**Kick-off: low-profile lifting robot for floor pallets**

A rental firm wants a driverless, low-profile lifting robot for warehouses. It must collect a loaded pallet straight from the floor and carry it away unaided. Hirers have no pallet racks or pits for it, and they treat hired machines roughly. We plan 300 a year.

**Pallets.** 1200 x 1000 mm, up to 1000 kg, entered from the 1200 mm side. The two entries are clear from 105 to 335 mm each side of the centre line and 100 to 130 mm high, with no boards across the floor.

**Handling**
- Leave at least 300 mm between machine and pallet when pick-up starts, for squaring up.
- Be ready to travel within 25 s of squaring up.
- Raise the pallet's underside to 260 mm, for hand-over stands that leave the floor open under the entries.

**Machine**
- At most 1400 x 1350 mm, and 210 mm high without a pallet.
- At most 360 kg, for the firm's tail lifts.
- Turns on the spot within 1.9 m, pallet included.

**Travel**
- 1.8 m/s empty and 1.0 m/s laden.
- Laden, it stops within 0.6 m.
- Slopes of 2%, and floors humped or hollow by 4 mm under a pallet.
- 7 hours a charge at 48 V, to suit the firm's chargers.

**Surroundings.** Dry indoor floors, 5 to 40 °C, with dust and scraps of wrap. EN ISO 3691-4 applies.

**Service.** A worn drive tyre or a broken body corner is replaced at the hirer's site with hand tools, within an hour each.

**Cost.** Works cost of 15,000 euros at most.

**Our shop.** We are a plate and sheet-metal fabricator with a small machine shop. Our laser cuts steel up to 12 mm, and our longest milling bed takes 1.2 m.

## Design

## A pallet on the floor, and a machine too light to hold it out

The pallet's entries are only 100 mm high, so no body with wheels and a battery fits under it. Something thin has to go in.

A cantilevered fork fails on mass. Even with the pallet against the body, its centre lies 675 mm beyond the rear castors, and the machine's own centre 450 mm in front of them. Balance needs 1000 x 675 / 450 = 1500 kg, against 360 kg allowed. Fixed forks on floor rollers fail on turning. Two 150 mm drive wheels would stand outside the pallet, whose far corners then lie 1075 mm behind the axle and 600 mm to the side. They would swing at 1.23 m, against 0.95 m allowed.

So two forks run out of the body, stand on their own rollers and lift. The body then rolls under the raised pallet while the forks run in, and the pallet is set down on the deck. The body never carries the pallet overhung.

Seen from above, the body is an E. The side legs hold the drives, the centre leg holds the battery, and the forks lie in two channels 218 mm wide. Over the bumpers it measures 1250 x 1200 mm, and 190 mm to the top of the grip strips.

## Reaching 1.4 m out of a 1.25 m body

The fork's middle lies 520 mm inside the rear bumper. Half a pallet (500 mm) and the 300 mm gap bring the reach to 1320 mm, and I take 1400 mm. A single slide of that stroke would be longer than the body and the milling bed. A middle slide, 1015 mm long, therefore moves 700 mm, and leaf chains round its rollers double that at the fork.

The slide's channels are milled from C45 bar and run on cam rollers in the channel walls. Two reach motors would need synchronising and cost more, so one 400 W servo with a 30:1 reducer turns a pinion for each slide. Its force is 1.27 x 30 x 0.85 / 0.018 = 1.8 kN at the slides, or 0.9 kN at the forks. Rolling a pallet and both forks takes about 0.3 kN at 3% resistance, and a 2% slope adds 0.2 kN.

Each fork hangs on two rollers in upright slots of its carriage. It can sink 20 mm to a level floor and 6 mm further into a hollow.

## Lifting half a tonne from 93 mm

A closed fork is 93 mm high. Raising a pallet with 130 mm entries to 260 mm takes 297 mm of stroke, and I give it 335 mm.

One long scissor, with 770 mm arms, starts almost flat: 4.9 kN x 770 / 50 = 75 kN of thrust. Two short ones in line, with 385 mm arms, share the load. Each needs about 2.45 / 0.131 = 19 kN. A screw with left-hand and right-hand threads pushes both crossheads, so the two thrusts cancel within it. Hydraulics would add a pump and hoses to a machine that gets knocked about.

A 600 W servo, a 10:1 reducer and 2:1 gears give 1.91 x 20 x 0.92 = 35 N m at the screw. That makes 20 kN a nut, or 5.2 kN of lift at 100 mm height, against about 5.0 kN with the fork's own steel. The nuts are rated 24 kN dynamic, which at 20 kN gives 1.7 million turns. The motor's 2 N m brake holds the load, which comes back as about 1.3 N m.

The arms are 10 mm S355. At the middle eye, bending and thrust come to about 135 MPa at worst, against a yield of 355 MPa. Fatigue there has yet to be worked out. Pins are hardened 42CrMo4 in PTFE-lined bushes, because they swing slowly under high pressure.

When stowed, the fork's top lies on four ledges in the channel. Closing the scissors further then draws the fork's base 20 mm off the floor, with no extra actuator.

## Grip that grows with the pallet

Laden, the machine weighs 13.0 kN. Sprung drive wheels keep their empty load of 0.8 kN each. At a friction of 0.6 they brake with 0.96 kN together, and stop from 1.0 m/s in 0.69 m even on the level, which is too far.

Instead, each wheel shares a rocker with the front castor of its side. The pivot lies 150 mm from the wheel and 300 mm from the castor, so the wheel takes two thirds: 2.7 kN laden, with 1.6 kN of grip.

A 750 W servo on an 11.5:1 hub reducer gives 26 N m, or 346 N at each 150 mm wheel. A 2% slope and 2% rolling resistance need 520 N in all, against 692 N. Top speed is 2.05 m/s, held to 1.0 m/s laden. At peak torque both wheels brake with 2.08 kN. Down a 2% slope that stops the machine in 0.36 m.

Each rear castor carries 2.5 kN laden and is rated 500 kg.

## A frame cut from plate

At 300 a year, castings would need patterns and machining that we don't have. Laser-cut S355 plate of 5 to 10 mm, welded in a jig, suits our shop and the cost target. Bent S235 forms the centre tray, the shelves and the side walls.

Over each channel the shelf, front wall and top frame close into a box, which holds up the centre leg. In the forks' trays the seats and pin holes are finished after welding, and shims take up what the welds leave.

The decks are 4 mm steel with rubber strips and pads. The corner covers are moulded in 3 mm PC-ABS, since they wrap round scanners and deep grooves. Each comes off by itself, so one knock costs the hirer one cover.

## Seeing, stopping and power

Four laser scanners, two ultrasonic sensors, three bumper strips, switches at the fork tips and two stop buttons report to a safety controller. Three scanners would leave an unseen strip at the right front corner, estimated at 44 mm, outside the bumper. A foot can stand there as the machine turns, so the fourth sits in that corner's groove and looks back along the flank. A 48 V, 30 Ah battery holds 1.44 kWh, or 7.0 hours at a mean of 205 W, of which the fourth scanner takes 4 W before the converter's loss.

Each fork's five cables run in an energy chain bent to 38 mm, which is 7.6 times their diameter. A steel guard stands between its upper run and the fork.

Motors, reducers, ball screws, castors, chains, battery and all electronics but the input/output board are bought.

## Putting it together and getting back in

The frame is welded, drilled and coated. Rear castors and complete rockers go in from below. Forks are built on the bench with their slides closed round them, then run in from the open end. Electrics, covers and decks follow.

For a tyre, the machine is raised about 140 mm, the forks are run out, and the wheel motor's leads and the rocker's set screw are undone. The rocker's pin is drawn into the fork channel by its M8 thread, and the rocker drops out with its wheel. A corner cover needs the side deck off, then two screws out and any leads to its fittings disconnected.

## Against the brief

**Pallet and handling**
- 1000 kg: to be tested. Lift at pick-up has only about 4% in hand at rated torque. Friction in the arms' pins or an off-centre load uses that up, and the motors then draw on their peak torque. Their heating has to be worked out.
- Entries: met. All that enters lies between 129 and 317 mm from the middle and under 95 mm, inside the clear 105 to 335 mm and 100 mm.
- Gap: met, 380 mm against 300 mm.
- Underside raised: met, 298 mm against 260 mm with the highest entries.
- 25 s: to be tested, and tight. Motion takes 17 to 19 s with the lift motors at their top speed of 5000 rpm, but 23 to 27 s at rated speed. Starts, stops and sensing come on top, so the full cycle must be calculated before release, and faster drives chosen if it runs over.

**Machine**
- Size: met, 1250 x 1200 x 190 mm against 1400 x 1350 x 210 mm.
- Mass: met, 325 kg against 360 kg.
- Turning: met, 1.70 m with a pallet, against 1.9 m.

**Travel**
- Speeds: met, 2.05 m/s empty against 1.8 m/s, and 1.0 m/s laden, the limit set in the controller.
- Slope: met on rated torque, 692 N against 520 N.
- Stop: to be tested. From 1.0 m/s it takes 0.36 m by calculation, which leaves 0.2 s for scanner and controller to react. From 1.2 m/s it would take 0.52 m and leave about 0.06 s, less than they are likely to need, so the laden limit is 1.0 m/s.
- Floor: to be tested. The fork's underside clears 6 mm, and its float takes 6 mm. But if a pallet with 100 mm entries stands 4 mm low, the carriage passes under its boards with only about 1 mm. If tolerances use that up, the lead clamps' screw heads must be sunk.
- Run time: 7.0 hours if the mean of 205 W holds, with nothing in hand, to be tested. An aged battery won't reach that, so it must be larger or the mean lower.
- 48 V: met.

**The rest**
- Warmth, dust and wrap: to be tested.
- EN ISO 3691-4: to be assessed and tested.
- Service times: to be tested.
- Works cost: not costed. A priced parts list has to be held against the 15,000 euros before release. The single reach motor, the plate frame and the bought units serve it, and the fourth scanner adds to it.

**Trade-offs and open hazards**
- EUR pallets entered on their short side don't take these forks.
- Braking toward the forks unloads the drive wheels. With the common centre of gravity 0.6 m up, they keep at least 1.2 kN of grip each against the 1.04 kN used. Taller loads leave them less, so the load may stand 1.6 m high at most, pallet included, and must not be top-heavy. An even load of that height puts the common centre 0.77 m up. The rockers' 8.1 kN then falls by 2.08 x 0.77 / 0.6 = 2.7 kN, and each wheel keeps 1.08 kN of grip. The operating instructions must give this cap, but no sensor on the machine checks it. This stays open: the rental firm has to say whether it accepts the cap and the missing sensor, and its answer isn't in yet.
- The centre leg's end may sink about 1.4 mm under a third of the load, an estimate to be tested. The slide's rollers have only 0.4 mm of play, so the strain on them needs a calculation.

design.py (build123d, millimetres) builds the pieces and their assembly, and ends with product, the parts list, where each made piece names the folder of its shop programs. Its other words: bodies: what moves as one, the first standing still; joins: how the copies of a body hold; joints: a tree, each at 0 in the pose drawn; stops: copies that meet at the end of a range; loops: pins that close a linkage; couples: gears, screws, belts and cables; followers: pushed along until they touch; rolls: how it runs on the floor; springs: their two ends; cables: drawn only; order: each copy with the way it comes from, and how far; show: about six seconds of the product at work; along: threaded on before the wire is fixed; carries: the load of its use; yearly: how many are made in a year; spec: the ratings, loads, sizes and flows of such a product; drives: what moves each axis; tools: tool points with their payload. Part 1 of 5:

FILE: design.py
"""Low pallet-carrying robot with two telescopic scissor forks: 1250 x 1200 x 190 mm, 325 kg, 1000 kg load.

x runs across, y along the forks (controls at -y, the forks leave toward +y), z up from the floor.
"""
import math
from functools import cache

from build123d import *


SIDES = (1, -1)  # right, left
PLAY = 0.03  # off the shaft in a running fit
TIGHT = 0.04  # on the shaft in a press fit
LEAD_IN = 0.5
EDGE_BREAK = 0.3  # milled on the plates' cut edges that a hand can meet
END_PLAY = 0.2  # along a pin
FITTING_SHIM_T = 0.5  # 0.2 to 0.8, picked for each fork
PULLER = {6: 8, 8: 14}  # depth of the thread by which a pin is drawn
CLEAR = {3: 3.4, 4: 4.5, 5: 5.5, 6: 6.6, 8: 9}  # clearance holes
PITCH = {3: 0.5, 4: 0.7, 5: 0.8, 6: 1, 8: 1.25, 10: 1.5}
CAP_HEAD = {3: 5.5, 4: 7, 5: 8.5, 6: 10, 8: 13}  # ISO 4762
BUTTON_HEAD = {3: 5.7, 4: 7.6, 5: 9.5, 6: 10.5, 8: 14}  # ISO 7380
SUNK_HEAD = 2.24  # ISO 10642 head, in screw diameters
NUT_ACROSS, NUT_H = 10, 5.2  # ISO 4032 M6
CLIPS = {4: (9, 0.7), 9: (18.5, 1.1)}  # DIN 6799, by groove: outside, thickness

# Outline
HALF_W, HALF_L, CORNER_R = 592, 617, 104  # faces of the corner covers
CORNER_X, CORNER_Y = HALF_W - CORNER_R, HALF_L - CORNER_R
CORE_X, CORE_Y, CORE_CUT = 555, 563, 79  # outside of the steel body, and its cut corners
BUMPER_OUT, BUMPER_Z, BUMPER_H, BUMPER_END_Y, BUMPER_END_X = 8, 25, 16.5, 440, 383

# Frame
FLOOR_Z, FLOOR_T = 27, 8
FLOOR_TOP = FLOOR_Z + FLOOR_T
PLATE_T, BENT_T, BEND_R = 6, 5, 5
LEG_X, CENTRE_X = 329, 111  # the walls on each side of a fork channel
LEG_IN, SKIN_IN, BAY_X = LEG_X + PLATE_T, CORE_X - BENT_T, CENTRE_X - BENT_T
FRONT_IN, TRAY_END, BAY_FLOOR = PLATE_T - CORE_Y, 552, FLOOR_Z + BENT_T
LEG_TOP, CENTRE_TOP, TOP_FRAME_X = 178, 176, 325
SKIRT_Y, SKIRT_DIP = 366, (80, 5)  # the side wall hangs past the floor plate, and lower still beside the wheel
RIB_Y, BULKHEAD_Y = 335, 212
SHELF_Z, SHELF_END = 118, -335
BOX_WINDOW, BOX_TIE_Y = (152, 248, -528, -366, 24), (-433, -413)  # shelf, front wall and top frame are a closed box, which holds the centre leg up
TRUNK_Y, TRUNK_Z, TRUNK_X, TRUNK_D = -450, 148, 380, 48  # cable way from the cross body into the legs
CORNER_WAY_X, CORNER_WAY_Z, WAY_D = 416, 122, 20
LUG_L, LUG_W, LUG_NEAR = 26, 20, 11
LUG_FAR = LUG_L - LUG_NEAR
LEDGE_T, LEDGE_YS, LEDGE_REACH, LEDGE_NOSE, LEDGE_Z, LEDGE_H = 10, (-75, 377), 39, 18, 120, 30
FLAT_LEDGE_T, FLAT_LEDGE_W = 8, 36

# Decks and pads
DECK_T, DECK_R, DECK_Y, DECK_IN, DECK_WAIST, WAIST_Y = 4, 100, 612, 312, 584, (330, 350)
SIDE_DECK_Z, CENTRE_DECK_Z = LEG_TOP + PLATE_T, CENTRE_TOP + PLATE_T
SIDE_DECK_SCREWS = [(572, 0)] + [(x, e * y) for x, y in ((495, 515), (333, 548), (572, 353), (333, 77)) for e in SIDES]
CENTRE_DECK_X, CENTRE_DECK_FRONT, CHANNEL_END, SPINE_X, SPINE_END, TAB_NOTCH = 310, -608, -309, 130, 190, (106, 17)
SPINE_SCREWS = [(s * 108, y) for y in (-240, 154) for s in SIDES]
CENTRE_DECK_SCREWS = [(0, -439), (0, -537), (289, -439), (-289, -439), *SPINE_SCREWS]
FINGER_HOLE, FINGER_STEP = 11, 16
PAD_T, PAD_R = 2, 5
STRIP, STRIP_X = (186, 716), 473
DECK_PAD, DECK_PAD_YS = (160, 82), (-488, -168, 148)
FORK_PAD, FORK_PAD_VS = (150, 80), (-80, 282)
LID_PAD, LID_PAD_T, LID_PADS = (40, 137), 3, ((85, 400, 0), (-85, 400, 0), (0, 523, 90))
LID_T, LID_Z, LID_X, LID_FRONT, LID_SIDE_DROP, LID_END_DROP = 2, 171, 128, SPINE_END + 1, 14, 22
LID_SCREWS, LID_WINDOW, LID_WINDOWS = [(s * 110, 231) for s in SIDES], (32, 38), ((0, 323), (-100, 272))
NOSE_X, NOSE_Y, NOSE_Z, NOSE_MOUTH, NOSE_SCREW_X, NOSE_SLOT = 127, (560.5, 613), (39, 148), (244, 44, 99), 110, (68, 12, 22)

# Corner covers and fascia
SHELL, DRAFT, SHUT_OFF = 3, 0.6, 5
ROOT_R = SHELL / 2  # in the mouldings' inside corners
COVER_PULL, COVER_LEVEL = 20, (450, HALF_L)  # the mould opens at this angle to x; the covers' heights hold at this place
COVER_X, COVER_TOP, COVER_EDGE, COVER_GAP = 318, 146, 1.5, 0.5
TAPER_Y = (360, 416)  # the covers run in to the side walls
GROOVE_Z, GROOVE_DEPTH, GROOVE_RISE = (56, 104), 18, 8
SKIRT_TOP = BUMPER_Z + BUMPER_H + 0.5
COVER_SCREWS = ((347, CORE_Y + LUG_FAR + 0.1), (CORE_X + LUG_NEAR + 0.1, 415))
AERIAL_X, SONAR_X, FITTING_Z, AERIAL, AERIAL_R = 388, 445, 125, (44, 31), 2
STOP_AT, STOP_TILT, STOP_SEAT, STOP_FLARE = (577, 462, 126), 40, (34, 56), 32
FASCIA_Y, FASCIA_TOP, FASCIA_DRAFT, FASCIA_R, FASCIA_SCREW_X, WEDGE_X = -615, 147.5, 3, 5, 269, 245
SCREEN_X, SCREEN_W, SCREEN_FOOT, SCREEN_TILT, SCREEN, SCREEN_UP = -140, 132, 57, 14, (100, 64), 45
PORT, PORT_Z, PORT_DEPTH, SOCKET, PORT_SCREW_X = (106, 45), 92, 44, (56, 26), 40
SERVICE, SERVICE_Z, SERVICE_SCREW_X = (78, 13), 56, 44
PANEL, PANEL_AT, PANEL_T, BUTTON_STEP = (96, 68), (124, 90), 1.5, (46, 32)
BUTTON_D, STOP_D, STOP_BODY = 19, 16, 12
LAMP_Y, LAMP_Z, LAMP, LAMP_T, LAMP_SCREWS = 216, 134, (208, 36), 7, [(y, 166) for y in (140, 242)]
SIGN_SCREWS = [(y, 152) for y in (0, -285)]  # in the left wall, for a number plate
HATCH_Y, HATCH_Z, HATCH, HATCH_T, HATCH_SCREW = 242, 74, (134, 38), 4, 59
SCANNER_W, SCANNER_H, SCANNER_HEAD, SCANNER_EAR, SCANNER_SCREW, SCANNER_WAY = 66, 22, (40, 38), 5, 27, 12
SCANNER_OUT = 47  # its axis from the cut corner
# By corner: the height of the foot, and its shift from the flank. Three stand in the grooves and look along the flanks;
# the front left one stands over its cover and looks along the front. The right two share their flank: the rear one alone would miss 44 mm outside the bumper at the far corner.
SCANNERS = {(1, 1): (36, -5), (-1, 1): (36, -5), (-1, -1): (119, 12), (1, -1): (36, -5)}
SCANNER_RISER = 24  # the lead of a scanner in a groove rises this far inside the cut corner

# Drive wheels, rockers and castors
# A wheel and the front castor of its side share a rocker, so the wheel takes two thirds of the load on the pivot: 2.7 kN laden, 0.8 kN empty.
WHEEL_D, WHEEL_W, WHEEL_X, RIM_D, HUB_D, HUB_PCD = 150, 45, 520, 134, 100, 115
AXLE_Z, WHEEL_IN, WHEEL_RATIO = WHEEL_D / 2, WHEEL_X - WHEEL_W / 2, 11.5
BRIDGE_T, BRIDGE_X, BRIDGE_R, BRIDGE_PCD, BRIDGE_NOSE = 8, 470, 56, 96, (-380, 62)
ROCKER_Y, ROCKER_Z, ROCKER_SWING, ROCKER_X, ROCKER_ENDS, ROCKER_WELL = -150, 70, 2, 350, (-502, -55), (345, 485, -520)
ROCKER_PIN, ROCKER_TUBE_D, ROCKER_BUSH, ROCKER_PLAY, POST_T, POST_W = 20, 36, (11.5, 1.5), 0.5, 10, 60
STOP_BAR, STOP_BAR_Y, STOP_BAR_Z = 20, -37, 167
BAR_SHIM_T = 1  # between stop bar and leg wall, picked for each welded and coated leg
STOP_BAR_L = SKIN_IN - LEG_IN - BAR_SHIM_T
CASTOR_H, CASTOR_PLATE, CASTOR_HOLES, CASTOR_WHEEL, CASTOR_TRAIL, CASTOR_WELL, CASTOR_SEAT_T = 88, 104, 84, 65, 20, 136, 10
REAR_CASTOR, FRONT_CASTOR, ROCKER_TOP = (445, 450), (415, -450), CASTOR_H + CASTOR_SEAT_T
SWING = math.radians(ROCKER_SWING)
HORN_TOP = ROCKER_Z + (STOP_BAR_Z - STOP_BAR / 2 - ROCKER_Z - (STOP_BAR_Y + STOP_BAR / 2 - ROCKER_Y) * math.sin(SWING)) / math.cos(SWING)  # meets the stop bar
ARCH_Z = ROCKER_Z + (ROCKER_TOP - ROCKER_Z) / math.cos(SWING) + (ROCKER_Y + RIB_Y + PLATE_T) * math.tan(SWING)  # meets the rocker's plate

# Reach
FORK_X, FORK_Y = 220, 105
REACH = 1400
WALL_U = LEG_X - FORK_X  # u: across, from the fork's middle
SLIDE_X, SLIDE_U = 222.5, 68.5  # the slide runs out midway between nose and corner cover; from there to its channels' inner faces
SLIDE_Y, SLIDE_W, SLIDE_Z, SLIDE_H = (-547, 468), 25, 49, 40
TRACK_H, TRACK_DEPTH, TRACK_FLARE = 26.4, 6.5, (12, 2)  # outer groove, on the walls' rollers and guides
REBATE = 3  # along the inner edges, under the chain's adjusters and the fork's leads
T_NECK, T_HEAD, T_LIP, T_DEPTH, T_SLOT_Y = 16.5, 25, 3, 10, (-484, 372)  # inner T-slot, for the carriage's shoes; beyond it the whole face is set back
SLIDE_TOP, SLIDE_END_SCREWS, SLIDE_BUFFER = SLIDE_Z + SLIDE_H / 2, [(14, e * 15.5) for e in SIDES], 4
ROLLER, ROLLER_YS, SHIM_T = (26, 8, 3.5), (-250, 200, 500), 2  # diameter, width, neck; shimmed to each frame
GUIDE_D, GUIDE_GRIP, GUIDE_COUNTERBORE, GUIDE_YS, FORK_GUIDE_Y = 18, 5, 9, (-220, 170, 455), 385  # the last of a wall stays in the groove, clear of the fork's tip
GUIDE_PLAY, GUIDE_SHIM_T = 0.3, 1.5  # with the scissors' end play, a fork's top strays 1.2 mm to a side
BAR_Y, BAR_H, INNER_BAR_T, OUTER_BAR_T = (-275, 550), 22, 10, 5  # on the walls, under rollers and guides
CROSS_PIN, RACK_PIN, KEEPER_PIN, KEEPER_Y = (5, 32), (4, 24), (6, 20), 460  # spring pins ISO 8752
RACK_MODULE, PINION_TEETH, RACK_W, RACK_H, RACK_U, RACK_TEETH, BACKLASH, RACK_BACKLASH = 2, 18, 12, 15, 84, 118, 0.15, 0.35
RACK_STEP, PINION_R = math.pi * RACK_MODULE, RACK_MODULE * PINION_TEETH / 2
RACK_L, RACK_GRIP, WEB_X = RACK_TEETH * RACK_STEP, 8, 15.5  # its screws and pins stand in the channel's web
RACK_SCREWS, RACK_PINS = ([tooth * RACK_STEP for tooth in teeth] for teeth in ((11, 35, 59, 83, 107), (23, 95)))
SHAFT_Y, SHAFT_Z = SLIDE_Y[0] + 114.5 * RACK_STEP, SLIDE_TOP + RACK_H - RACK_MODULE + PINION_R
SHAFT_D, SHAFT_HALF, PINION_HUB, SHAFT_BOLTS, REACH_RATIO = 15, 140, (28, 10), 26.5, 30  # pinions and hoods end 4 mm from the forks' tops
REACH_BOX, REACH_BOLTS = 76, 28
CROSS_PIN_X = REACH_BOX / 2 + 5.7
HOOD_W, HOOD_TOP, HOOD_GAP = 66, 26, 2
CHAIN_D, CHAIN_PIN, CHAIN_U, CHAIN_ROLLER_YS = 7, 3.6, 69.5, (-516, 426)  # leaf chain AL322, over and under the inner channel
CHAIN_TREAD, CHAIN_FLANGE, CHAIN_ROLLER_W, CHAIN_STUD = 44, 52, 10, (10, 8)
CHAIN_R = (CHAIN_TREAD + 7.7) / 2
ANCHOR_Y, ANCHOR_T, ANCHOR_X, ANCHOR_SCREWS = 237, 5, 50, [(x, e * 72) for x in (62, 92) for e in SIDES]
TONGUE_T, TONGUE_L, TONGUE_H, TONGUE_PIN = 2.5, 50, 9, 19  # between the outer plates of leaf chain AL322, in place of two inner ones
CARRIAGE_Y, CARRIAGE_Z, CHEEK_T, CHEEK_NOTCH = (-505, -359), (23, 90), 10, (-431, 54, 28, 47)  # notch: middle, widths above and below, sill
CARRIAGE_FLOOR_T, CARRIAGE_FLOOR_END, CARRIAGE_SCREW_YS = 4, -400, (-495, -453, -410)
SHOE_YS, SHOE_L, SHOE_PLAY = (-473, -404), 30, 0.3
CHAIN_LUG, CHAIN_LUG_T, CHAIN_LUG_YS, TAKE_UP, ANCHOR_BOLT = (12, 20), 8, (-462, -400), 12, (35, 20, 12, 10)  # bolt: thread; length, width and height of its head
FLOAT, FLOAT_SPARE, FLOAT_OVER = 20, 6, 3  # down to a level floor, on into a hollow, and up from stowed
FLOAT_ROLLER, FLOAT_AT, FLOAT_SLOT = (19, 9, 1), (-483, 47), 19.4  # the fork pitches about these rollers
HOME_Y, HOME_GAP, HOME_D, HOME_L = -497, 2, 12, 45  # the switch looks down on the tail of the outer cheek, which passes under it
# Energy chain 16 x 21 (11 x 17 inside), bent to R38, with five cables of 5 mm; its lower run lies on the outer channel, its upper run behind a guard
LINK_W, LINK_H, LINK_U, LINK_R, BEND_Y, FORK_CABLE_D = 16, 21, 88.5, 38, -280, 5
LINK_LOW = SLIDE_TOP + LINK_H / 2
LINK_HIGH, LINK_END_L, LINK_END_SCREW, MOVING_END_Y, FIXED_END_Y, FORK_WAY_Y = LINK_LOW + 2 * LINK_R, 50, 12, -250, 450, 510
CHAIN_ARM_T, CHAIN_ARM_U, CHAIN_ARM_STEP = 3, 70, (60, -320)
GUARD_T, GUARD_GAP, GUARD_H, GUARD_Y, GUARD_SCREW_IN = 1.5, 0.5, 37, (-300, 424), 7
LEAD_CLAMP, LEAD_CLAMP_T, LEAD_CLAMP_YS, LEAD_CLAMP_SCREW_U = (64, 80, 71), 8, (-332, -394), 67  # inner and outer face, underside
LEAD_U, MOTOR_LEADS, SENSOR_LEAD_AT = 74, ((8, 86), (6, 79)), (67, 75.5)  # power and encoder: diameter, height

# Forks: u across, v along from the fork's middle, z from the floor with the fork closed and standing on it
STROKE, LIFT_NOW = 335, 72
TOP_U, TOP_T, TOP_Z, TOP_TIP, TOP_ROOT, TOP_TAB = 76, 6, 85, 413, -405, (50, -421)
TOP_NARROW, TOP_NOTCH, FLAP, FLAP_V = (65, -205), (66, 205, 245), (65, 27), -295
TIP_V, TIP_T, TIP_U, TIP_TOP, TIP_SLOT = 448, 4, 85, 70, (72, 10, 38)
# the tip plate is a bumper with a switch at each corner: 32 N start it, and it is home at 73 N
TIP_TRAVEL, TIP_PIN_D, TIP_ZS, TIP_LUG_V, TIP_LUG_T, TIP_LUG_TOP, TIP_RELIEF = 10, 5, (14, 64), 415, 8, 73, (6.5, 2.5)
TIP_PIN_AT, TIP_SWITCH_AT = ([(u, z) for z in TIP_ZS] for u in (68.5, 79))
SPRING_D, SPRING_WIRE, SPRING_COILS, SPRING_FREE, SPRING_L = 8, 0.8, 11, 33, TIP_V - TIP_LUG_V - TIP_LUG_T
TIP_EYE_AT, TIP_SENSOR_L, PLUNGER_D = (TIP_SLOT[0], 27), 40, 4
LEAD_TUBE, LEAD_TUBE_V, LEAD_WAY, LEAD_WAY_D = (7, 0.8), (-430, 370), (-438, 22), 10
FLAP_LEAD_R, FLAP_LEAD_TURN, FLAP_LEAD_Z = 18, (186, 9), TOP_Z - 5  # the pallet sensor's lead: its loops, the lower one's crown along and above the outer arm, and its run under the top
TRAY_U, TRAY_Z, TRAY_TOP, TRAY_ROOT, TRAY_TIP, TRAY_SLOT = 57, 8, 56, -460, TIP_V - TIP_TRAVEL, (66, 696, 6)
TRAY_OUT, TRAY_UNDER, TRAY_FLOOR_T, PAN_T = TRAY_U + PLATE_T, 6, 8, 2
TRAY_FLOOR = TRAY_UNDER + TRAY_FLOOR_T
SEAT_DEPTH, NUT_WELL, GEAR_WELL = 0.5, (26, 42, 6, 4.5), (34, 23, 5, 5.5)  # milled in the welded tray; wells: width, length, corner, depth
PIVOT_V, SCREW_Z, TOP_PIVOT_Z = 403, 30, 73
ARM_L, ARM_T, ARM_RADII, INNER_U, OUTER_U = 385, 10, (15, 20, 11), 33, 45  # 1 mm of play a side from frame to frame
TIE_W, TIE_T, TIE_D, TIE_AT = 40, 5, 16, 337
PIN_D, TOP_PIN_D, BUSH_WALL, ARM_BUSH_L, TOP_BUSH_L = 15, 12, 1, 12, 9
CLIP_GROOVE, TIP_GROOVE = 9, 4
COLLAR = (25, 12)  # DIN 705 A
RISE_NOW = TOP_PIVOT_Z - SCREW_Z + LIFT_NOW
ARM_ANGLE = math.degrees(math.asin(RISE_NOW / ARM_L))
SPAN_NOW = math.sqrt(ARM_L**2 - RISE_NOW**2)
HEAD_V = PIVOT_V - SPAN_NOW
HEAD_U, HEAD_L, HEAD_Z, HEAD_SLOT, TRACK_ROLLER, TOP_ROLLER = INNER_U - BUSH_WALL - END_PLAY, 19, (-21, 38), 26, (12, 32, 10), (24, 9, 2.5)
# a rated pallet, taken up at a height of 100 mm, puts 19 kN on each nut
SCREW_D, SCREW_LEAD, JOURNAL_D = 25, 5, 17
NUT_D, NUT_L, NUT_FLANGE, NUT_FLATS, NUT_FLANGE_T, NUT_PCD = 40, 63, 62, 42, 10, 51
THRUST_D, THRUST_WASHER, THRUST_T, NEEDLE, SHAFT_NUT = 30, 2.75, 7.5, (23, 12), (28, 8)  # AXK1730 between GS and WS 81103, HK1712, nut M17 x 1
NEEDLE_SEAT = NEEDLE[0] - TIGHT  # bored
BLOCK_U, BLOCK_V, BLOCK_TOP, PIN_LOCK_U = 23, (385, 421), 47, 18
BLOCK_SCREWS, SCREW_HALF = [(k * 16, v) for v in (392, 414) for k in SIDES], BLOCK_V[0] - THRUST_T
FLOOR_ROLLER, FLOOR_ROLLER_U = (60, 20), 33.5
GEAR_GAP = 1  # from the gears' faces to the bearing block and the bracket's snout
GEAR_MODULE, GEAR_TEETH, LIFT_PINION_TEETH, GEAR_SHIFT, GEAR_W, GEAR_V = 1.25, 32, 16, 0.3, 20, -BLOCK_V[1] - GEAR_GAP
SPLINE, STUB, KEY_W, KEY_L = (6, 13, 16, 3.5), (14, 25), 5, 18  # spline ISO 14 6 x 13 x 16; the pinion's stub in the reducer
MOTOR_Z, LIFT_RATIO = SCREW_Z + GEAR_MODULE * (GEAR_TEETH + LIFT_PINION_TEETH) / 2, 10
BRACKET_V, BRACKET_T, BRACKET_L, BRACKET_H, BRACKET_SCREWS = -446, 8, 48, 64, [(-453, z) for z in (35, 48)]
BRACKET_U, CHEEK_U = TRAY_U - FITTING_SHIM_T, TRAY_OUT - CHEEK_T / 2
WING_U, WING_H, WING_STEP = (31, TRAY_OUT - CHEEK_T - 0.5), 30, 16
SNOUT_U, SNOUT_Z, SNOUT_L, SNOUT_BORE, SNOUT_SILL, SNOUT_BEARING = 17.5, (-11.5, 17), 35, 26, -8, (10, 14, 10)  # HK1010, outboard of the pinion
EAVE_L = 15  # leaves 6 mm to the floor rollers, so that no finger gets down to the gear
REDUCER_L, REDUCER_PILOT, REDUCER_PCD, REDUCER_HUB = 60, 40, 70, 24  # 60 mm planetary reducer
SERVO = {60: (50, 70, 14, 4), 80: (70, 90, 19, 5)}  # servo flanges: pilot, bolt circle, shaft, screw
WHEEL_MOTOR_L, LIFT_MOTOR_L, REACH_MOTOR_L, SERVO_FLANGE_T, SERVO_SHAFT_L = 130, 136, 118, 8, 28
PLUG, PLUG_BACK, LIFT_PLUG_BACK = 20, 22, 100  # a motor's plug, and its middle behind the flange

# Electrics: length, width, height and places (x, y, z, turn)
EAR_L, EAR_T = 12, 3
SHELF_TOP = SHELF_Z + BENT_T
DRIVER_YS = (150, 286)  # of the wheel and of the lift
FLOOR_CAMERA_Y, FLOOR_CAMERA_RISE, FLOOR_WINDOW, FLOOR_GLASS = -12, 70, 90, (100, 3)  # its lens stands 99 mm up and sees 120 mm of floor
UNITS = {
    "Servo driver": ((130, 80, 34), [(s * 435, y, FLOOR_TOP, 180) for y in DRIVER_YS for s in SIDES] + [(-205, -447, SHELF_TOP, -90)]),
    "Converter": ((110, 70, 36), [(200, -447, SHELF_TOP, 90)]),
    "Computer": ((160, 110, 46), [(0, -352, BAY_FLOOR, 0)]),
    "Safety controller": ((110, 56, 50), [(0, -152, BAY_FLOOR, 0)]),
    "Contactor": ((44, 44, 58), [(55, -470, BAY_FLOOR, 90)]),
    "Fuse block": ((64, 30, 32), [(-55, -482, BAY_FLOOR, 90)]),
    "Charge relay": ((44, 30, 28), [(16, -470, BAY_FLOOR, 90)]),
    "Floor camera": ((100, 30, 26), [(0, FLOOR_CAMERA_Y, BAY_FLOOR + FLOOR_CAMERA_RISE, 0)]),
    "Speaker": ((56, 56, 28), [(68, 98, BAY_FLOOR, 90)]),
}
STUDS = {"Contactor": (-11, 11), "Fuse block": (-24, -8, 8, 24), "Charge relay": (-11, 11)}
BOARD, BOARD_T, BOARD_R, BOARD_Y, BOARD_HOLES, STANDOFF_H = (150, 90), 1.6, 3, -240, (140, 80), 10
POWER_PITCH, POWER_PEG, POWER_PLUGS = 3.96, (1.5, 3.4, 1.4), {7: 2, 8: 3, 0: 4}  # JST VH, shrouded: its peg's place from pin 1, and hole; pins by plug
BATTERY, BATTERY_Y, BATTERY_SCREWS = (188, 300, 130), 385, (84, 316)
HANDLE, HANDLE_D, HANDLE_Y, HANDLE_WELL, HANDLE_TIPS = (92, 35), 6, 132, (108, 58, 10), 128  # fold-flat, each in a well of the top
CAMERA_Z, CAMERA_SCREW, CAMERA_WAY_Z = 72, 14, 116


# ---------------------------------------------------------------- sketching and placing

def grid(dx, dy, x=0, y=0):
    return [(x + a * dx / 2, y + b * dy / 2) for a in SIDES for b in SIDES]


def ring(d, count, start=0, x=0, y=0):
    return [(x + d / 2 * math.cos(a), y + d / 2 * math.sin(a)) for a in (math.radians(start + 360 * k / count) for k in range(count))]


def both_ways(half):
    """An outline that is symmetric about y = 0, from its half."""
    return [*half, *((x, -y) for x, y in reversed(half))]


def both_sides(half):
    """An outline that is symmetric about x = 0, from its half."""
    return [*half, *((-x, y) for x, y in reversed(half))]


def outline(points, mode=Mode.ADD):
    """A polygon in the open sketch, always counter-clockwise."""
    area = sum(a[0] * b[1] - b[0] * a[1] for a, b in zip(points, [*points[1:], points[0]]))
    Polygon(*(points if area > 0 else points[::-1]), align=None, mode=mode)


def corners(sketch, points):
    return [v for v in sketch.vertices() if any(math.dist((v.X, v.Y), p) < 0.01 for p in points)]


def creases(solid, inside):
    """The edges where faces meet at 40 degrees or more, in an inside corner or an outside one."""
    normals = {}
    for face in solid.faces():
        for edge in face.edges():
            normals.setdefault(edge, []).append(face.normal_at(edge @ 0.5))
    return [edge for edge, n in normals.items() if n[0].get_angle(n[-1]) > 40 and solid.is_inside(edge @ 0.5 + 0.05 * (n[0] - n[-1])) == inside]


def rect(x0, x1, y0, y1, r=0, mode=Mode.ADD):
    with Locations(((x0 + x1) / 2, (y0 + y1) / 2)):
        if r:
            RectangleRounded(abs(x1 - x0), abs(y1 - y0), r, mode=mode)
        else:
            Rectangle(abs(x1 - x0), abs(y1 - y0), mode=mode)


def window(x, y, size, r=3):
    rect(x - size[0] / 2, x + size[0] / 2, y - size[1] / 2, y + size[1] / 2, r, Mode.SUBTRACT)


def holes(points, d):
    with Locations(*points):
        Circle(d / 2, mode=Mode.SUBTRACT)


def block(x0, x1, y0, y1, z0, z1, mode=Mode.ADD):
    with Locations(((x0 + x1) / 2, (y0 + y1) / 2, (z0 + z1) / 2)):
        Box(abs(x1 - x0), abs(y1 - y0), abs(z1 - z0), mode=mode)


def disc(d, z0, z1, mode=Mode.ADD):
    with Locations((0, 0, (z0 + z1) / 2)):
        Cylinder(d / 2, abs(z1 - z0), mode=mode)


def aim(at, way, x=None):
    """A place whose z points along way."""
    return Plane(at, x_dir=x, z_dir=way).location


def on_face(points, z, way=1):
    return [aim((x, y, z), (0, 0, way)) for x, y in points]


def drill(places, d, depth):
    """Holes that go in against each place's z."""
    with Locations(*places):
        Cylinder(d / 2, depth, align=(Align.CENTER, Align.CENTER, Align.MAX), mode=Mode.SUBTRACT)


def countersink(places, m, depth):
    drill(places, CLEAR[m], depth)
    with Locations(*places):
        Cone(CLEAR[m] / 2, SUNK_HEAD * m / 2, (SUNK_HEAD * m - CLEAR[m]) / 2, align=(Align.CENTER, Align.CENTER, Align.MAX), mode=Mode.SUBTRACT)


def lead_in(places, d):
    """Chamfers the mouths of bores that go in against each place's z."""
    with Locations(*places):
        Cone(d / 2, d / 2 + LEAD_IN, LEAD_IN, align=(Align.CENTER, Align.CENTER, Align.MAX), mode=Mode.SUBTRACT)


def both_faces(points, thickness):
    return on_face(points, thickness) + on_face(points, 0, -1)


def lengthwise(x):
    """Stands a plate drawn in (y, z) at x; its thickness grows toward +x."""
    return Plane.YZ.offset(x).location


def crosswise(y):
    """Stands a plate drawn in (x, z) at y; its thickness grows toward -y."""
    return Plane.XZ.offset(-y).location


def either(s, inner, thickness):
    """Where a plate starts that lies from inner outward on side s."""
    return inner if s > 0 else -inner - thickness


def turned_round(s):
    return Rot(0, 0, 0 if s > 0 else 180)


def turned_over(s, z, thickness):
    """Lays a plate of the right side at z, or turns it over for the left."""
    return Pos(0, 0, z) if s > 0 else Pos(0, 0, z + thickness) * Rot(0, 180, 0)


def bent_section(points, t, r):
    """Sheet of thickness t to the left of points, which bend to the left."""
    ways = [(Vector(b) - Vector(a)).normalized() for a, b in zip(points, points[1:])]
    lefts = [Vector(-w.Y, w.X) for w in ways]
    mitres = [lefts[0], *((a + b) / (1 + a.dot(b)) for a, b in zip(lefts, lefts[1:])), lefts[-1]]
    inner = [(p[0] + t * m.X, p[1] + t * m.Y) for p, m in zip(points, mitres)]
    with BuildSketch() as section:
        outline([*points, *inner[::-1]])
        fillet(corners(section, points[1:-1]), r + t)
        fillet(corners(section, inner[1:-1]), r)
    return section.sketch


def revolved(profile):
    """A round piece from its half section (radius, z)."""
    with BuildPart() as piece:
        with BuildSketch(Plane.XZ):
            outline(profile)
        revolve(axis=Axis.Z)
    return piece.part


def stepped(steps, bore=0, lead=LEAD_IN):
    """Half section of a turned piece from its (diameter, length) steps along z, with lead-ins at both ends."""
    points, z = [], 0
    for d, length in steps:
        points += [(d / 2, z), (d / 2, z + length)]
        z += length
    first, last = points[0][0], points[-1][0]
    return [(bore / 2, 0), (first - lead, 0), (first, lead), *points[1:-1], (last, z - lead), (last - lead, z), (bore / 2, z)]


def gear_section(module, teeth, shift=0):
    """Involute teeth of 20 degrees, the first one on +x."""
    pitch, base = module * teeth / 2, module * teeth / 2 * math.cos(math.radians(20))
    tip, root = pitch + (1 + shift) * module, pitch - (1.25 - shift) * module
    involute = lambda r: math.tan(math.acos(min(base / r, 1))) - math.acos(min(base / r, 1))
    half = lambda r: ((math.pi / 2 + 2 * shift * math.tan(math.radians(20))) * module - BACKLASH) / (2 * pitch) + involute(pitch) - involute(r)
    spot = lambda k, r, side: (r * math.cos(2 * math.pi * k / teeth + side * half(r)), r * math.sin(2 * math.pi * k / teeth + side * half(r)))
    with BuildSketch() as section:
        with BuildLine():
            for k in range(teeth):
                for side in SIDES:
                    Line(spot(k, root, side), spot(k, base, side))
                    ThreePointArc(spot(k, base, side), spot(k, pitch + (0.2 + shift) * module, side), spot(k, tip, side))
                RadiusArc(spot(k, tip, 1), spot(k, tip, -1), tip)
                RadiusArc(spot(k + 1, root, -1), spot(k, root, 1), root)
        make_face()
    return section.sketch


def keyseat(d, z, length=KEY_L):
    """DIN 6885 seat, 3 deep, on the +x side of a shaft along z."""
    with BuildSketch(Plane.YZ.offset(d / 2 - 3)) as seat:
        with Locations((0, z)):
            SlotOverall(length, KEY_W, rotation=90)
    return seat.sketch


def spline_section(play):
    count, minor, major, width = SPLINE
    with BuildSketch() as section:
        with PolarLocations(0, count // 2, angular_range=180):
            Rectangle(2 * major, width + play)
        Circle((major + 4 * max(play, 0)) / 2, mode=Mode.INTERSECT)
        Circle((minor + min(play, 0)) / 2)
    return section.sketch


def ear_screws(name, copies=slice(None)):
    (length, _, _), places = UNITS[name]
    spots = [(Pos(x, y, z) * Rot(0, 0, turn) * Pos(e * (length + EAR_L) / 2, 0)).position for x, y, z, turn in places[copies] for e in SIDES]
    return [(round(p.X, 2), round(p.Y, 2), round(p.Z, 2)) for p in spots]


def diagonal(sx, sy, z):
    """The middle of a cut corner of the body: x points out, z up."""
    return Pos(sx * (CORE_X - CORE_CUT / 2), sy * (CORE_Y - CORE_CUT / 2), z) * Rot(0, 0, math.degrees(math.atan2(sy, sx)))


STOP_WAY = (math.cos(math.radians(STOP_TILT)), 0, math.sin(math.radians(STOP_TILT)))
SCREEN_FACE = Pos(SCREEN_X, FASCIA_Y, SCREEN_FOOT) * Rot(90 - SCREEN_TILT, 0, 0) * Pos(0, SCREEN_UP, 0)
FASCIA_ROOF = Pos(0, -CORE_Y, FASCIA_TOP) * Rot(FASCIA_DRAFT, 0, 0)
FASCIA_SCREWS = [FASCIA_ROOF * Pos(s * FASCIA_SCREW_X, -LUG_FAR - 0.5, 0) for s in SIDES]
BUTTONS = grid(*BUTTON_STEP, *PANEL_AT)
CASTORS = [(s * x, y) for s in SIDES for x, y in (REAR_CASTOR, FRONT_CASTOR)]
BAY_UNITS = ("Computer", "Safety controller", "Contactor", "Fuse block", "Charge relay", "Floor camera", "Speaker")


def scanner_seat(sx, sy):
    """On the cut corner, under the middle of a scanner's back."""
    z, shift = SCANNERS[sx, sy]
    return diagonal(sx, sy, z) * Pos(0, sx * sy * shift)


def on_scanner_back(ys, out=0):
    return [aim((out, y, SCANNER_H / 2), (1, 0, 0)) for y in ys]


SCANNER_SCREW_YS = [e * SCANNER_SCREW for e in SIDES]


# ---------------------------------------------------------------- welded frame

def make_leg_floor():
    edge_x, edge_y, (near, far, front), back = HALF_W - BUMPER_OUT, HALF_L - BUMPER_OUT, ROCKER_WELL, WHEEL_D / 2 + 1
    with BuildPart() as floor:
        with BuildSketch() as plan:
            outline(both_ways([(SKIN_IN, SKIRT_Y + 6), (edge_x, TAPER_Y[1] + 8), (edge_x, edge_y), (LEG_X, edge_y)]))
            fillet(corners(plan, both_ways([(edge_x, edge_y)])), CORNER_R - BUMPER_OUT)
            rect(near, far, front, back, 8, Mode.SUBTRACT)  # the rocker goes in from below
            rect(far - 20, CORE_X, ROCKER_Y - POST_W / 2, back, mode=Mode.SUBTRACT)
            rect(LEG_IN + 3, far, -48, 48, 4, Mode.SUBTRACT)
            window(*REAR_CASTOR, (CASTOR_WELL, CASTOR_WELL), 30)
            holes([(x, y) for x, y, z in ear_screws("Servo driver", slice(4)) if x > 0], 4)
        extrude(amount=FLOOR_T)
    return floor.part


def make_front_floor():
    with BuildPart() as floor:
        with BuildSketch():
            rect(-LEG_X, LEG_X, BUMPER_OUT - HALF_L, FRONT_IN)
        extrude(amount=FLOOR_T)
    return floor.part


def make_leg_wall():
    with BuildPart() as wall:
        with BuildSketch():
            rect(-CORE_Y, CORE_Y, FLOOR_TOP, LEG_TOP)
            for x, y in SIDE_DECK_SCREWS:
                if x < LEG_IN:
                    window(y, LEG_TOP, (14, 12))  # room for the deck screws' tips
            holes([(y, SLIDE_Z) for y in ROLLER_YS], 8)
            holes([(y, SLIDE_Z) for y in GUIDE_YS], CLEAR[5])
            holes([(TRUNK_Y, TRUNK_Z)], TRUNK_D)
            holes([(FORK_WAY_Y, LINK_HIGH)], WAY_D)
            holes([(STOP_BAR_Y, STOP_BAR_Z)], CLEAR[6])
            holes([(ROCKER_Y, ROCKER_Z)], ROCKER_PIN + 4)  # the rocker's pin and the pinion go in through these two
            holes([(SHAFT_Y, SHAFT_Z)], 2 * (PINION_R + RACK_MODULE) + 4)
        extrude(amount=PLATE_T)
    return wall.part


def cable_ways(s):
    """Through the side wall to the stop button, and to the rear bumper."""
    return [aim((s * CORE_X, -s * (STOP_AT[1] - 6), CORNER_WAY_Z - 10), (s, 0, 0)), aim((s * CORNER_WAY_X, CORE_Y, CORNER_WAY_Z), (0, 1, 0))]


def side_wall(s):
    path = both_ways([(CORE_X, CORE_Y - CORE_CUT), (CORE_X - CORE_CUT, CORE_Y), (LEG_IN, CORE_Y)])
    path = [*path[3:], *path[:3]]
    outside = lambda points: [aim((CORE_X, y, z), (1, 0, 0)) for y, z in points]
    with BuildPart() as wall:
        extrude(Pos(0, 0, FLOOR_TOP) * bent_section(path, BENT_T, BEND_R), amount=LEG_TOP - FLOOR_TOP, dir=(0, 0, 1))
        with BuildSketch(Plane.YZ.offset(SKIN_IN)):
            dip_y, dip = SKIRT_DIP
            outline(both_sides([(SKIRT_Y, FLOOR_TOP), (SKIRT_Y, FLOOR_Z), (dip_y + 10, FLOOR_Z), (dip_y, FLOOR_Z - dip)]))
        extrude(amount=BENT_T)
        with BuildSketch(Plane.YZ.offset(SKIN_IN)):
            for y, z, size in ((LAMP_Y, LAMP_Z, LAMP), (HATCH_Y, HATCH_Z, HATCH)):
                with Locations((y, z)):
                    RectangleRounded(*size, 2.5)
        extrude(amount=BENT_T, mode=Mode.SUBTRACT)
        countersink(outside(LAMP_SCREWS), 4, BENT_T)
        countersink(outside([(STOP_BAR_Y, STOP_BAR_Z)]), 6, BENT_T)
        if s < 0:
            drill(outside(SIGN_SCREWS), 4, BENT_T)
            mirror(about=Plane.YZ, mode=Mode.REPLACE)
        for ys, d in ((SCANNER_SCREW_YS, 5), ([0], SCANNER_WAY)):
            drill([scanner_seat(sx, sy) * at for sx, sy in SCANNERS if sx == s for at in on_scanner_back(ys)], d, BENT_T)
        drill(cable_ways(s), WAY_D, BENT_T)
    return wall.part


def make_right_side_wall():
    return side_wall(1)


def make_left_side_wall():
    return side_wall(-1)


def make_leg_rib():
    with BuildPart() as rib:
        with BuildSketch():
            rect(LEG_IN, SKIN_IN, FLOOR_TOP, LEG_TOP)
            rect(TRUNK_X - 25, SKIN_IN - 40, CASTOR_H + 26, LEG_TOP - 12, 12, Mode.SUBTRACT)
        extrude(amount=PLATE_T)
    return rib.part


def make_rocker_rib():
    """It arches over the rocker, and stops the front castor's rise."""
    with BuildPart() as rib:
        with BuildSketch():
            rect(LEG_IN, SKIN_IN, FLOOR_TOP, LEG_TOP)
            rect(ROCKER_WELL[0], ROCKER_WELL[1] + 5, 0, ARCH_Z, 4, Mode.SUBTRACT)
            rect(TRUNK_X - 25, SKIN_IN - 40, CASTOR_H + 36, LEG_TOP - 12, 12, Mode.SUBTRACT)
        extrude(amount=PLATE_T)
    return rib.part


POST_BORE = ROCKER_PIN + 2 * ROCKER_BUSH[1]


def make_pivot_post():
    with BuildPart() as post:
        with BuildSketch():
            rect(-POST_W / 2, POST_W / 2, FLOOR_TOP, LEG_TOP)
            holes([(0, ROCKER_Z)], POST_BORE)
        extrude(amount=POST_T)
        lead_in(both_faces([(0, ROCKER_Z)], POST_T), POST_BORE)
    return post.part


def make_castor_seat():
    cut = CORE_CUT - BENT_T / 2 + 1
    with BuildPart() as seat:
        with BuildSketch():
            near, far = RIB_Y + PLATE_T, CORE_Y - BENT_T
            outline([(LEG_IN, near), (SKIN_IN, near), (SKIN_IN, far - cut), (SKIN_IN - cut, far), (LEG_IN, far)])
            holes(grid(CASTOR_HOLES, CASTOR_HOLES, *REAR_CASTOR), 8)
            riser_at = (scanner_seat(1, 1) * Pos(-SCANNER_RISER, 0)).position
            holes([(riser_at.X, riser_at.Y)], SCANNER_WAY)
        extrude(amount=CASTOR_SEAT_T)
    return seat.part


def make_leg_top_frame():
    with BuildPart() as top:
        with BuildSketch():
            eave = DECK_WAIST - 2
            outline(both_ways([(eave, TAPER_Y[0] + 4), (CORE_X, TAPER_Y[0] + 4), (CORE_X, CORE_Y - CORE_CUT), (CORE_X - CORE_CUT, CORE_Y), (TOP_FRAME_X, CORE_Y)]))
            rect(LEG_IN + 10, SKIN_IN, ROCKER_Y + POST_W / 2 + 5, 85, 6, Mode.SUBTRACT)
            rect(LEG_IN, LEG_IN + 30, STOP_BAR_Y - 18, STOP_BAR_Y + 18, 6, Mode.SUBTRACT)
            rect(LEG_IN + 10, SKIN_IN - 8, 10 - RIB_Y, ROCKER_Y - POST_W / 2 - 5, 10, Mode.SUBTRACT)
            rect(LEG_IN + 10, SKIN_IN - 8, 100, RIB_Y - 6, 6, Mode.SUBTRACT)
            for e in SIDES:
                rect(LEG_IN + 10, SKIN_IN - 14, e * (RIB_Y + 24), e * 500, 16, Mode.SUBTRACT)
            holes(SIDE_DECK_SCREWS, 5)
        extrude(amount=PLATE_T)
    return top.part


def make_centre_tray():
    path = [(-CENTRE_X, CENTRE_TOP), (-CENTRE_X, FLOOR_Z), (CENTRE_X, FLOOR_Z), (CENTRE_X, CENTRE_TOP)]
    lid_seat = LID_Z - LID_T
    with BuildPart() as tray:
        extrude(crosswise(TRAY_END) * bent_section(path, BENT_T, BEND_R), amount=TRAY_END - FRONT_IN, dir=(0, -1, 0))
        with BuildSketch(Plane.YZ):
            rect(SPINE_END - 1, TRAY_END, lid_seat, CENTRE_TOP)
            rect(BULKHEAD_Y + PLATE_T, LID_SCREWS[0][1] + LUG_W / 2, lid_seat - PLATE_T, CENTRE_TOP)
            with Locations(*[(y, CENTRE_TOP) for x, y in SPINE_SCREWS], (LID_SCREWS[0][1], lid_seat - PLATE_T)):
                RectangleRounded(10, 10, 3)  # room for the screws' tips
            for points, d in (([(y, SLIDE_Z) for y in ROLLER_YS], CLEAR[8]), ([(y, SLIDE_Z) for y in GUIDE_YS], CLEAR[5]), ([(TRUNK_Y, TRUNK_Z)], TRUNK_D),
                              ([(SHAFT_Y, SHAFT_Z)], PINION_HUB[0] + 2), ([(SHAFT_Y + e * SHAFT_BOLTS, SHAFT_Z) for e in SIDES], CLEAR[5])):
                with Locations(*points):
                    Circle(d / 2)
        extrude(amount=CENTRE_X, both=True, mode=Mode.SUBTRACT)
        inside = lambda points: on_face([p[:2] for p in points], BAY_FLOOR)
        drill(inside([p for name in BAY_UNITS for p in ear_screws(name)]), 4, BENT_T)
        drill(inside(grid(*BOARD_HOLES, 0, BOARD_Y)), 3, BENT_T)
        drill(inside(grid(*BATTERY_SCREWS, 0, BATTERY_Y)), 5, BENT_T)
        drill(inside([(s * x, ANCHOR_Y + y) for s in SIDES for x, y in ANCHOR_SCREWS]), 6, BENT_T)
        drill(inside(UNITS["Floor camera"][1]), FLOOR_WINDOW, BENT_T)
        drill(inside(UNITS["Speaker"][1]), 46, BENT_T)
    return tray.part


def make_front_wall():
    with BuildPart() as wall:
        with BuildSketch():
            rect(-LEG_X, LEG_X, FLOOR_TOP, CENTRE_TOP)
            rect(-SOCKET[0] / 2 - 2, SOCKET[0] / 2 + 2, 46, PORT_Z + SOCKET[1] / 2 + 2, 4, Mode.SUBTRACT)
            for s in SIDES:
                rect(s * 55, s * 90, 46, 130, 10, Mode.SUBTRACT)
            holes([(s * PORT_SCREW_X, PORT_Z) for s in SIDES], 4)
        extrude(amount=PLATE_T)
    return wall.part


def make_shelf():
    half = (LEG_X - CENTRE_X) / 2
    with BuildPart() as shelf:
        section = bent_section([(FRONT_IN, SHELF_Z), (SHELF_END, SHELF_Z), (SHELF_END, CENTRE_TOP)], BENT_T, BEND_R)
        extrude(lengthwise(-half) * section, amount=2 * half, dir=(1, 0, 0))
        spots = ear_screws("Converter") + ear_screws("Servo driver", slice(4, 5))
        drill(on_face([(x - math.copysign(FORK_X, x), y) for x, y, z in spots], SHELF_TOP), 4, BENT_T)
        drill(on_face([(e * CHEEK_U, HOME_Y) for e in SIDES], SHELF_TOP), HOME_D, BENT_T)  # M12 x 1, for either hand
    return shelf.part


def make_bulkhead():
    with BuildPart() as wall:
        with BuildSketch():
            outline(both_sides([(BAY_X - BEND_R, BAY_FLOOR), (BAY_X, BAY_FLOOR + BEND_R), (BAY_X, LID_Z - LID_T)]))
            holes(grid(2 * REACH_BOLTS, 2 * REACH_BOLTS, 0, SHAFT_Z), CLEAR[6])
            for s in SIDES:
                window(s * 68, 144, (44, 36), 8)
        extrude(amount=PLATE_T)
    return wall.part


def make_end_plate():
    with BuildPart() as plate:
        with BuildSketch():
            ear, top = NOSE_SCREW_X + LUG_W / 2 + 1, LID_Z - LID_T - 3
            outline(both_sides([(CENTRE_X - 1, FLOOR_Z), (CENTRE_X - 1, 125), (ear, 125), (ear, top)]))
            holes([(0, CAMERA_Z + e * CAMERA_SCREW) for e in SIDES], CLEAR[4])
            holes([(0, CAMERA_WAY_Z)], WAY_D)
        extrude(amount=PLATE_T)
    return plate.part


def make_centre_top_frame():
    """Its wings shut the boxes over the shelves, and are butt welded to the legs' top frames; the bead lies in the step between them, dressed flush under the deck."""
    near, far, front, back, r = BOX_WINDOW
    with BuildPart() as top:
        with BuildSketch():
            spine = CENTRE_X + 11
            outline(both_sides([(TOP_FRAME_X, -CORE_Y), (TOP_FRAME_X, SHELF_END + 5), (spine, SHELF_END + 5), (spine, SPINE_END - 1)]))
            rect(10 - BAY_X, BAY_X - 10, BOX_TIE_Y[1], SPINE_END - 13, 4, Mode.SUBTRACT)
            for s in SIDES:
                rect(s * 12, s * (BAY_X - 10), FRONT_IN + 10, BOX_TIE_Y[0], 8, Mode.SUBTRACT)
                rect(s * near, s * far, front, back, r, Mode.SUBTRACT)
            holes(CENTRE_DECK_SCREWS, 5)
        extrude(amount=PLATE_T)
    return top.part


def make_lug():
    with BuildPart() as lug:
        with BuildSketch():
            rect(-LUG_NEAR, LUG_FAR, -LUG_W / 2, LUG_W / 2, 1)
            holes([(0, 0)], 5)
        extrude(amount=PLATE_T)
    return lug.part


LEDGE_TOP = TOP_Z + LIFT_NOW + FLOAT


def make_ledge():
    """The stowed fork's top hangs on two of these and two flat ones."""
    top, back = LEDGE_TOP, LEDGE_REACH - LEDGE_NOSE
    with BuildPart() as ledge:
        with BuildSketch() as side:
            outline([(0, LEDGE_Z), (back, LEDGE_Z), (LEDGE_REACH, LEDGE_Z + LEDGE_NOSE), (LEDGE_REACH, top), (back, top), (back, LEDGE_Z + LEDGE_H), (0, LEDGE_Z + LEDGE_H)])
            fillet(corners(side, [(back, LEDGE_Z + LEDGE_H)]), 4)
        extrude(amount=LEDGE_T)
    return ledge.part

def make_flat_ledge():
    """The energy chain passes under it, and the chain's guard is screwed to it."""
    with BuildPart() as ledge:
        with BuildSketch():
            outline(both_ways([(0, FLAT_LEDGE_W / 2), (LEDGE_REACH - 12, LEDGE_T / 2), (LEDGE_REACH, LEDGE_T / 2)]))
            holes([(GUARD_SCREW_IN, 0)], 5)
        extrude(amount=FLAT_LEDGE_T)
    return ledge.part


# ---------------------------------------------------------------- decks and covers

def make_side_deck():
    with BuildPart() as deck:
        with BuildSketch() as plan:
            outline(both_ways([(DECK_WAIST, WAIST_Y[0]), (HALF_W, WAIST_Y[1]), (HALF_W, DECK_Y), (DECK_IN, DECK_Y)]))
            fillet(corners(plan, both_ways([(HALF_W, DECK_Y)])), DECK_R)
            fillet(corners(plan, both_ways([(DECK_IN, DECK_Y)])), 6)
        extrude(amount=DECK_T)
        countersink(on_face(SIDE_DECK_SCREWS, DECK_T), 5, DECK_T)
    return deck.part


def make_centre_deck():
    with BuildPart() as deck:
        with BuildSketch() as plan:
            half = [(CENTRE_DECK_X, CENTRE_DECK_FRONT), (CENTRE_DECK_X, CHANNEL_END), (SPINE_X, CHANNEL_END), (SPINE_X, SPINE_END)]
            outline(both_sides(half))
            fillet(plan.vertices(), 4)
            for s in SIDES:
                window(s * FORK_X, CHANNEL_END, (TAB_NOTCH[0], 2 * TAB_NOTCH[1]), 4)
            holes([(x, y + FINGER_STEP) for x, y in SPINE_SCREWS], FINGER_HOLE)
        extrude(amount=DECK_T)
        countersink(on_face(CENTRE_DECK_SCREWS, DECK_T), 5, DECK_T)
    return deck.part


def pad(size, t):
    with BuildPart() as piece:
        with BuildSketch():
            RectangleRounded(*size, PAD_R)
        extrude(amount=t)
    return piece.part


def make_grip_strip():
    return pad(STRIP, PAD_T)


def make_deck_pad():
    return pad(DECK_PAD, PAD_T)


def make_fork_pad():
    return pad(FORK_PAD, PAD_T)


def make_lid_pad():
    return pad(LID_PAD, LID_PAD_T)


def make_battery_lid():
    end = TRAY_END + PLATE_T + LID_T
    fold, tongue = end - 2 * LID_T - 2, LID_X - 2 * LID_T - 2
    with BuildPart() as lid:
        sides = bent_section([(LID_X, LID_Z - LID_SIDE_DROP), (LID_X, LID_Z), (-LID_X, LID_Z), (-LID_X, LID_Z - LID_SIDE_DROP)], LID_T, LID_T)
        extrude(crosswise(fold) * sides, amount=fold - LID_FRONT, dir=(0, -1, 0))
        apron = bent_section([(end, LID_Z - LID_END_DROP), (end, LID_Z), (fold - 1, LID_Z)], LID_T, LID_T)
        extrude(lengthwise(-tongue) * apron, amount=2 * tongue, dir=(1, 0, 0))
        with BuildSketch(Plane.XY.offset(LID_Z)):
            with Locations(*LID_WINDOWS):
                RectangleRounded(*LID_WINDOW, 3)
        extrude(amount=-LID_T, mode=Mode.SUBTRACT)
        drill(on_face(LID_SCREWS, LID_Z), CLEAR[5], LID_T)
    return lid.part


NOSE_ROOF = Pos(0, NOSE_Y[0], NOSE_Z[1]) * Rot(-DRAFT, 0, 0)
NOSE_SCREWS = [NOSE_ROOF * Pos(s * NOSE_SCREW_X, TRAY_END + PLATE_T + LUG_FAR + 0.1 - NOSE_Y[0], 0) for s in SIDES]


def nose_body(wall):
    (back, front), (low, high), (x, w, length) = NOSE_Y, NOSE_Z, NOSE_SLOT
    with BuildPart() as body:
        with BuildSketch(Plane.XZ.offset(-back)):
            rect(wall - NOSE_X, NOSE_X - wall, low + wall, high - wall, 3 if wall else 4)
        extrude(amount=front - wall - back, dir=(0, 1, 0), taper=DRAFT)
        fillet(body.edges().group_by(Axis.Y)[-1], 2)
        if not wall:
            with BuildSketch(Plane(Pos(x, front, high - 12) * Rot(-SHUT_OFF, 0, 0))):  # the mould's halves meet on the slot's floor and sides
                outline(both_sides([(w / 2 - 0.8, -length), (w / 2 + 0.5, 1)]))
            extrude(amount=13, mode=Mode.SUBTRACT)
    return body.part


def nose_moulding():
    mouth, sill, brow = NOSE_MOUTH
    with BuildPart() as nose:
        add(nose_body(0))
        add(nose_body(SHELL), mode=Mode.SUBTRACT)
        with BuildSketch(Plane.XZ.offset(-NOSE_Y[1])):
            rect(-mouth / 2, mouth / 2, sill, brow, 2)
        extrude(amount=2 * SHELL, mode=Mode.SUBTRACT)
    return nose.part


def make_nose():
    with BuildPart() as nose:
        add(nose_moulding())
        drill(NOSE_SCREWS, CLEAR[5], SHELL + 1)
    return nose.part


def make_hatch():
    with BuildPart() as hatch:
        with BuildSketch():
            RectangleRounded(HATCH[0] - 1, HATCH[1] - 1, 2)
        extrude(amount=HATCH_T)
        countersink(on_face([(e * HATCH_SCREW, 0) for e in SIDES], HATCH_T), 5, HATCH_T)
    return hatch.part


def drafted(z, way):
    """A level face of a corner cover at height z, which falls (way 1) or rises toward the mould's pull."""
    return Pos(*COVER_LEVEL, z) * Rot(0, 0, COVER_PULL) * Rot(0, way * DRAFT, 0)


def trim(place, side):
    """Takes off what lies above the place (side 1) or below it."""
    with Locations(place * Pos(0, 0, side * 100)):
        Box(1200, 1200, 200, mode=Mode.SUBTRACT)


def cover_plan(inset, z, start, tip, knee=0):
    """A corner cover seen from above, inset from its face, from x = start to its tip; its inner side lies within the steel body. knee: the radius where it turns in to the tip."""
    x, y, turn = HALF_W - inset, HALF_L - inset, TAPER_Y[1] + 0.3 * inset
    with BuildSketch(Plane.XY.offset(z)) as plan:
        with BuildLine():
            Polyline((CORNER_X, y), (start, y), (start, tip[1]), tip, (x, turn), (x, CORNER_Y))
            RadiusArc((CORNER_X, y), (x, CORNER_Y), CORNER_R - inset)
        make_face()
        if knee:
            fillet(plan.vertices().group_by(Axis.X)[-1].sort_by(Axis.Y)[0], knee)
    return plan.sketch


def cover_groove(wall, scanner):
    """The groove round a cover, or with wall the groove and its walls."""
    sill = GROOVE_Z[0] + GROOVE_RISE - wall
    plan = cover_plan(GROOVE_DEPTH + wall, sill - 2 * GROOVE_RISE, COVER_X - 30, (CORE_X - wall, TAPER_Y[0] - 26), 20)
    with BuildPart() as slope:
        foot = offset(plan, 2 * GROOVE_DEPTH, kind=Kind.INTERSECTION, mode=Mode.PRIVATE)
        extrude(foot, amount=2.5 * GROOVE_RISE, taper=math.degrees(math.atan2(GROOVE_DEPTH, GROOVE_RISE)))
        if scanner:
            trim(drafted(sill + 1.5, 1), 1)
    with BuildPart() as groove:
        block(COVER_X - 10, 2 * HALF_W, TAPER_Y[0] - 5, 2 * HALF_L, sill - 1.5 * GROOVE_RISE, COVER_TOP)
        trim(drafted(GROOVE_Z[1] + wall, -1), 1)
        add(slope.part, mode=Mode.SUBTRACT)
        if scanner:  # here the groove reaches the steel body, and runs straight along the flank; it is open behind a head that stands in it
            near_x, near_y, mouth = CORE_X + 4.5 - 0.75 * wall, CORE_Y + 4.5 - 0.75 * wall, HALF_L - GROOVE_DEPTH - wall
            cut_x, cut_y = near_x - CORE_CUT - 2, near_y - CORE_CUT - 2
            back = [(cut_x, 465 - wall), (near_x, 465 - wall)] if scanner[0] < GROOVE_Z[0] else [(near_x, cut_y)]
            with BuildSketch() as behind:
                outline([(0, 0), (0, mouth), (COVER_X + 8, mouth), (455 - wall, near_y), (cut_x, near_y), *back, (near_x, 0)])
                fillet(behind.vertices(), 2)
            extrude(amount=LEG_TOP, mode=Mode.SUBTRACT)
        else:
            extrude(plan, amount=LEG_TOP, dir=(0, 0, 1), mode=Mode.SUBTRACT)
    return groove.part


def cover_body(wall, scanner, stop):
    """The cover's outer body, or with wall the room in it, for the corner at +x, +y."""
    start, tip = COVER_X - 5 * bool(wall), (CORE_X + COVER_GAP + SHELL - 1.2 * wall, TAPER_Y[0] + wall)
    with BuildPart() as body:
        extrude(cover_plan(wall, 0, start, tip, wall), amount=LEG_TOP, dir=(0, 0, 1))
        trim(drafted(COVER_TOP - wall, 1), 1)
        if not wall:
            trim(drafted(FLOOR_Z + 1, -1), -1)
            fillet([e for e in body.faces().sort_by(Axis.Z)[-1].edges() if e.center().X > COVER_X + 1 and e.center().Y > TAPER_Y[0] + 1], COVER_EDGE)
        add(cover_groove(wall, scanner), mode=Mode.SUBTRACT)
        if stop:  # slanted pocket of the stop button
            seat = Plane(STOP_AT, x_dir=(0, 1, 0), z_dir=STOP_WAY)
            for rise, flare in ((-wall, 0), (30 - wall, STOP_FLARE)):
                with BuildSketch(seat.offset(rise)):
                    Rectangle(STOP_SEAT[0] + flare + 1.25 * wall, STOP_SEAT[1] + flare)
            loft(ruled=True, mode=Mode.SUBTRACT)
        fillet([e for e in creases(body.solid(), inside=not wall) if e.center().X > start + 1 and e.center().Y > tip[1] + 0.1 and e.center().Z > FLOOR_Z], ROOT_R)
    return body.part


def cover_skin(sx, sy):
    """What the mould's cavity forms: the outer body with the bumper's notch."""
    scanner = SCANNERS.get((sx, sy))
    with BuildPart() as notch:
        block(BUMPER_END_X - 1 if sy > 0 else 0, 2 * HALF_W, BUMPER_END_Y - 1, 2 * HALF_L, 0, COVER_TOP)
        trim(drafted(SKIRT_TOP + 1, -1), 1)
    with BuildPart() as skin:
        add(cover_body(0, scanner, sx != sy))
        add(notch.part, mode=Mode.SUBTRACT)
    return skin.part


def aerial_window():
    with BuildPart() as opening:
        with BuildSketch(Plane.XZ.offset(-HALF_L)):
            with Locations((AERIAL_X, FITTING_Z)):
                RectangleRounded(*AERIAL, AERIAL_R)
        extrude(amount=SHELL)
    return opening.part


def to_corner(shape, sx, sy):
    shape = mirror(shape, Plane.YZ, mode=Mode.PRIVATE) if sx < 0 else shape
    return mirror(shape, Plane.XZ, mode=Mode.PRIVATE) if sy < 0 else shape


def cover_seat(x, y):
    """Where a screw bears on a cover's top."""
    roof = Plane(drafted(COVER_TOP, 1))
    return Vector(x, y, COVER_TOP - (Vector(x, y, COVER_TOP) - roof.origin).dot(roof.z_dir) / roof.z_dir.Z), roof.z_dir


COVER_GATE = Pos(cover_seat(COVER_X + 1, CORE_Y + 3.5)[0]) * Rot(0, 0, COVER_PULL) * Pos(0, 0, -SHELL / 2)  # a flat at the hidden corner
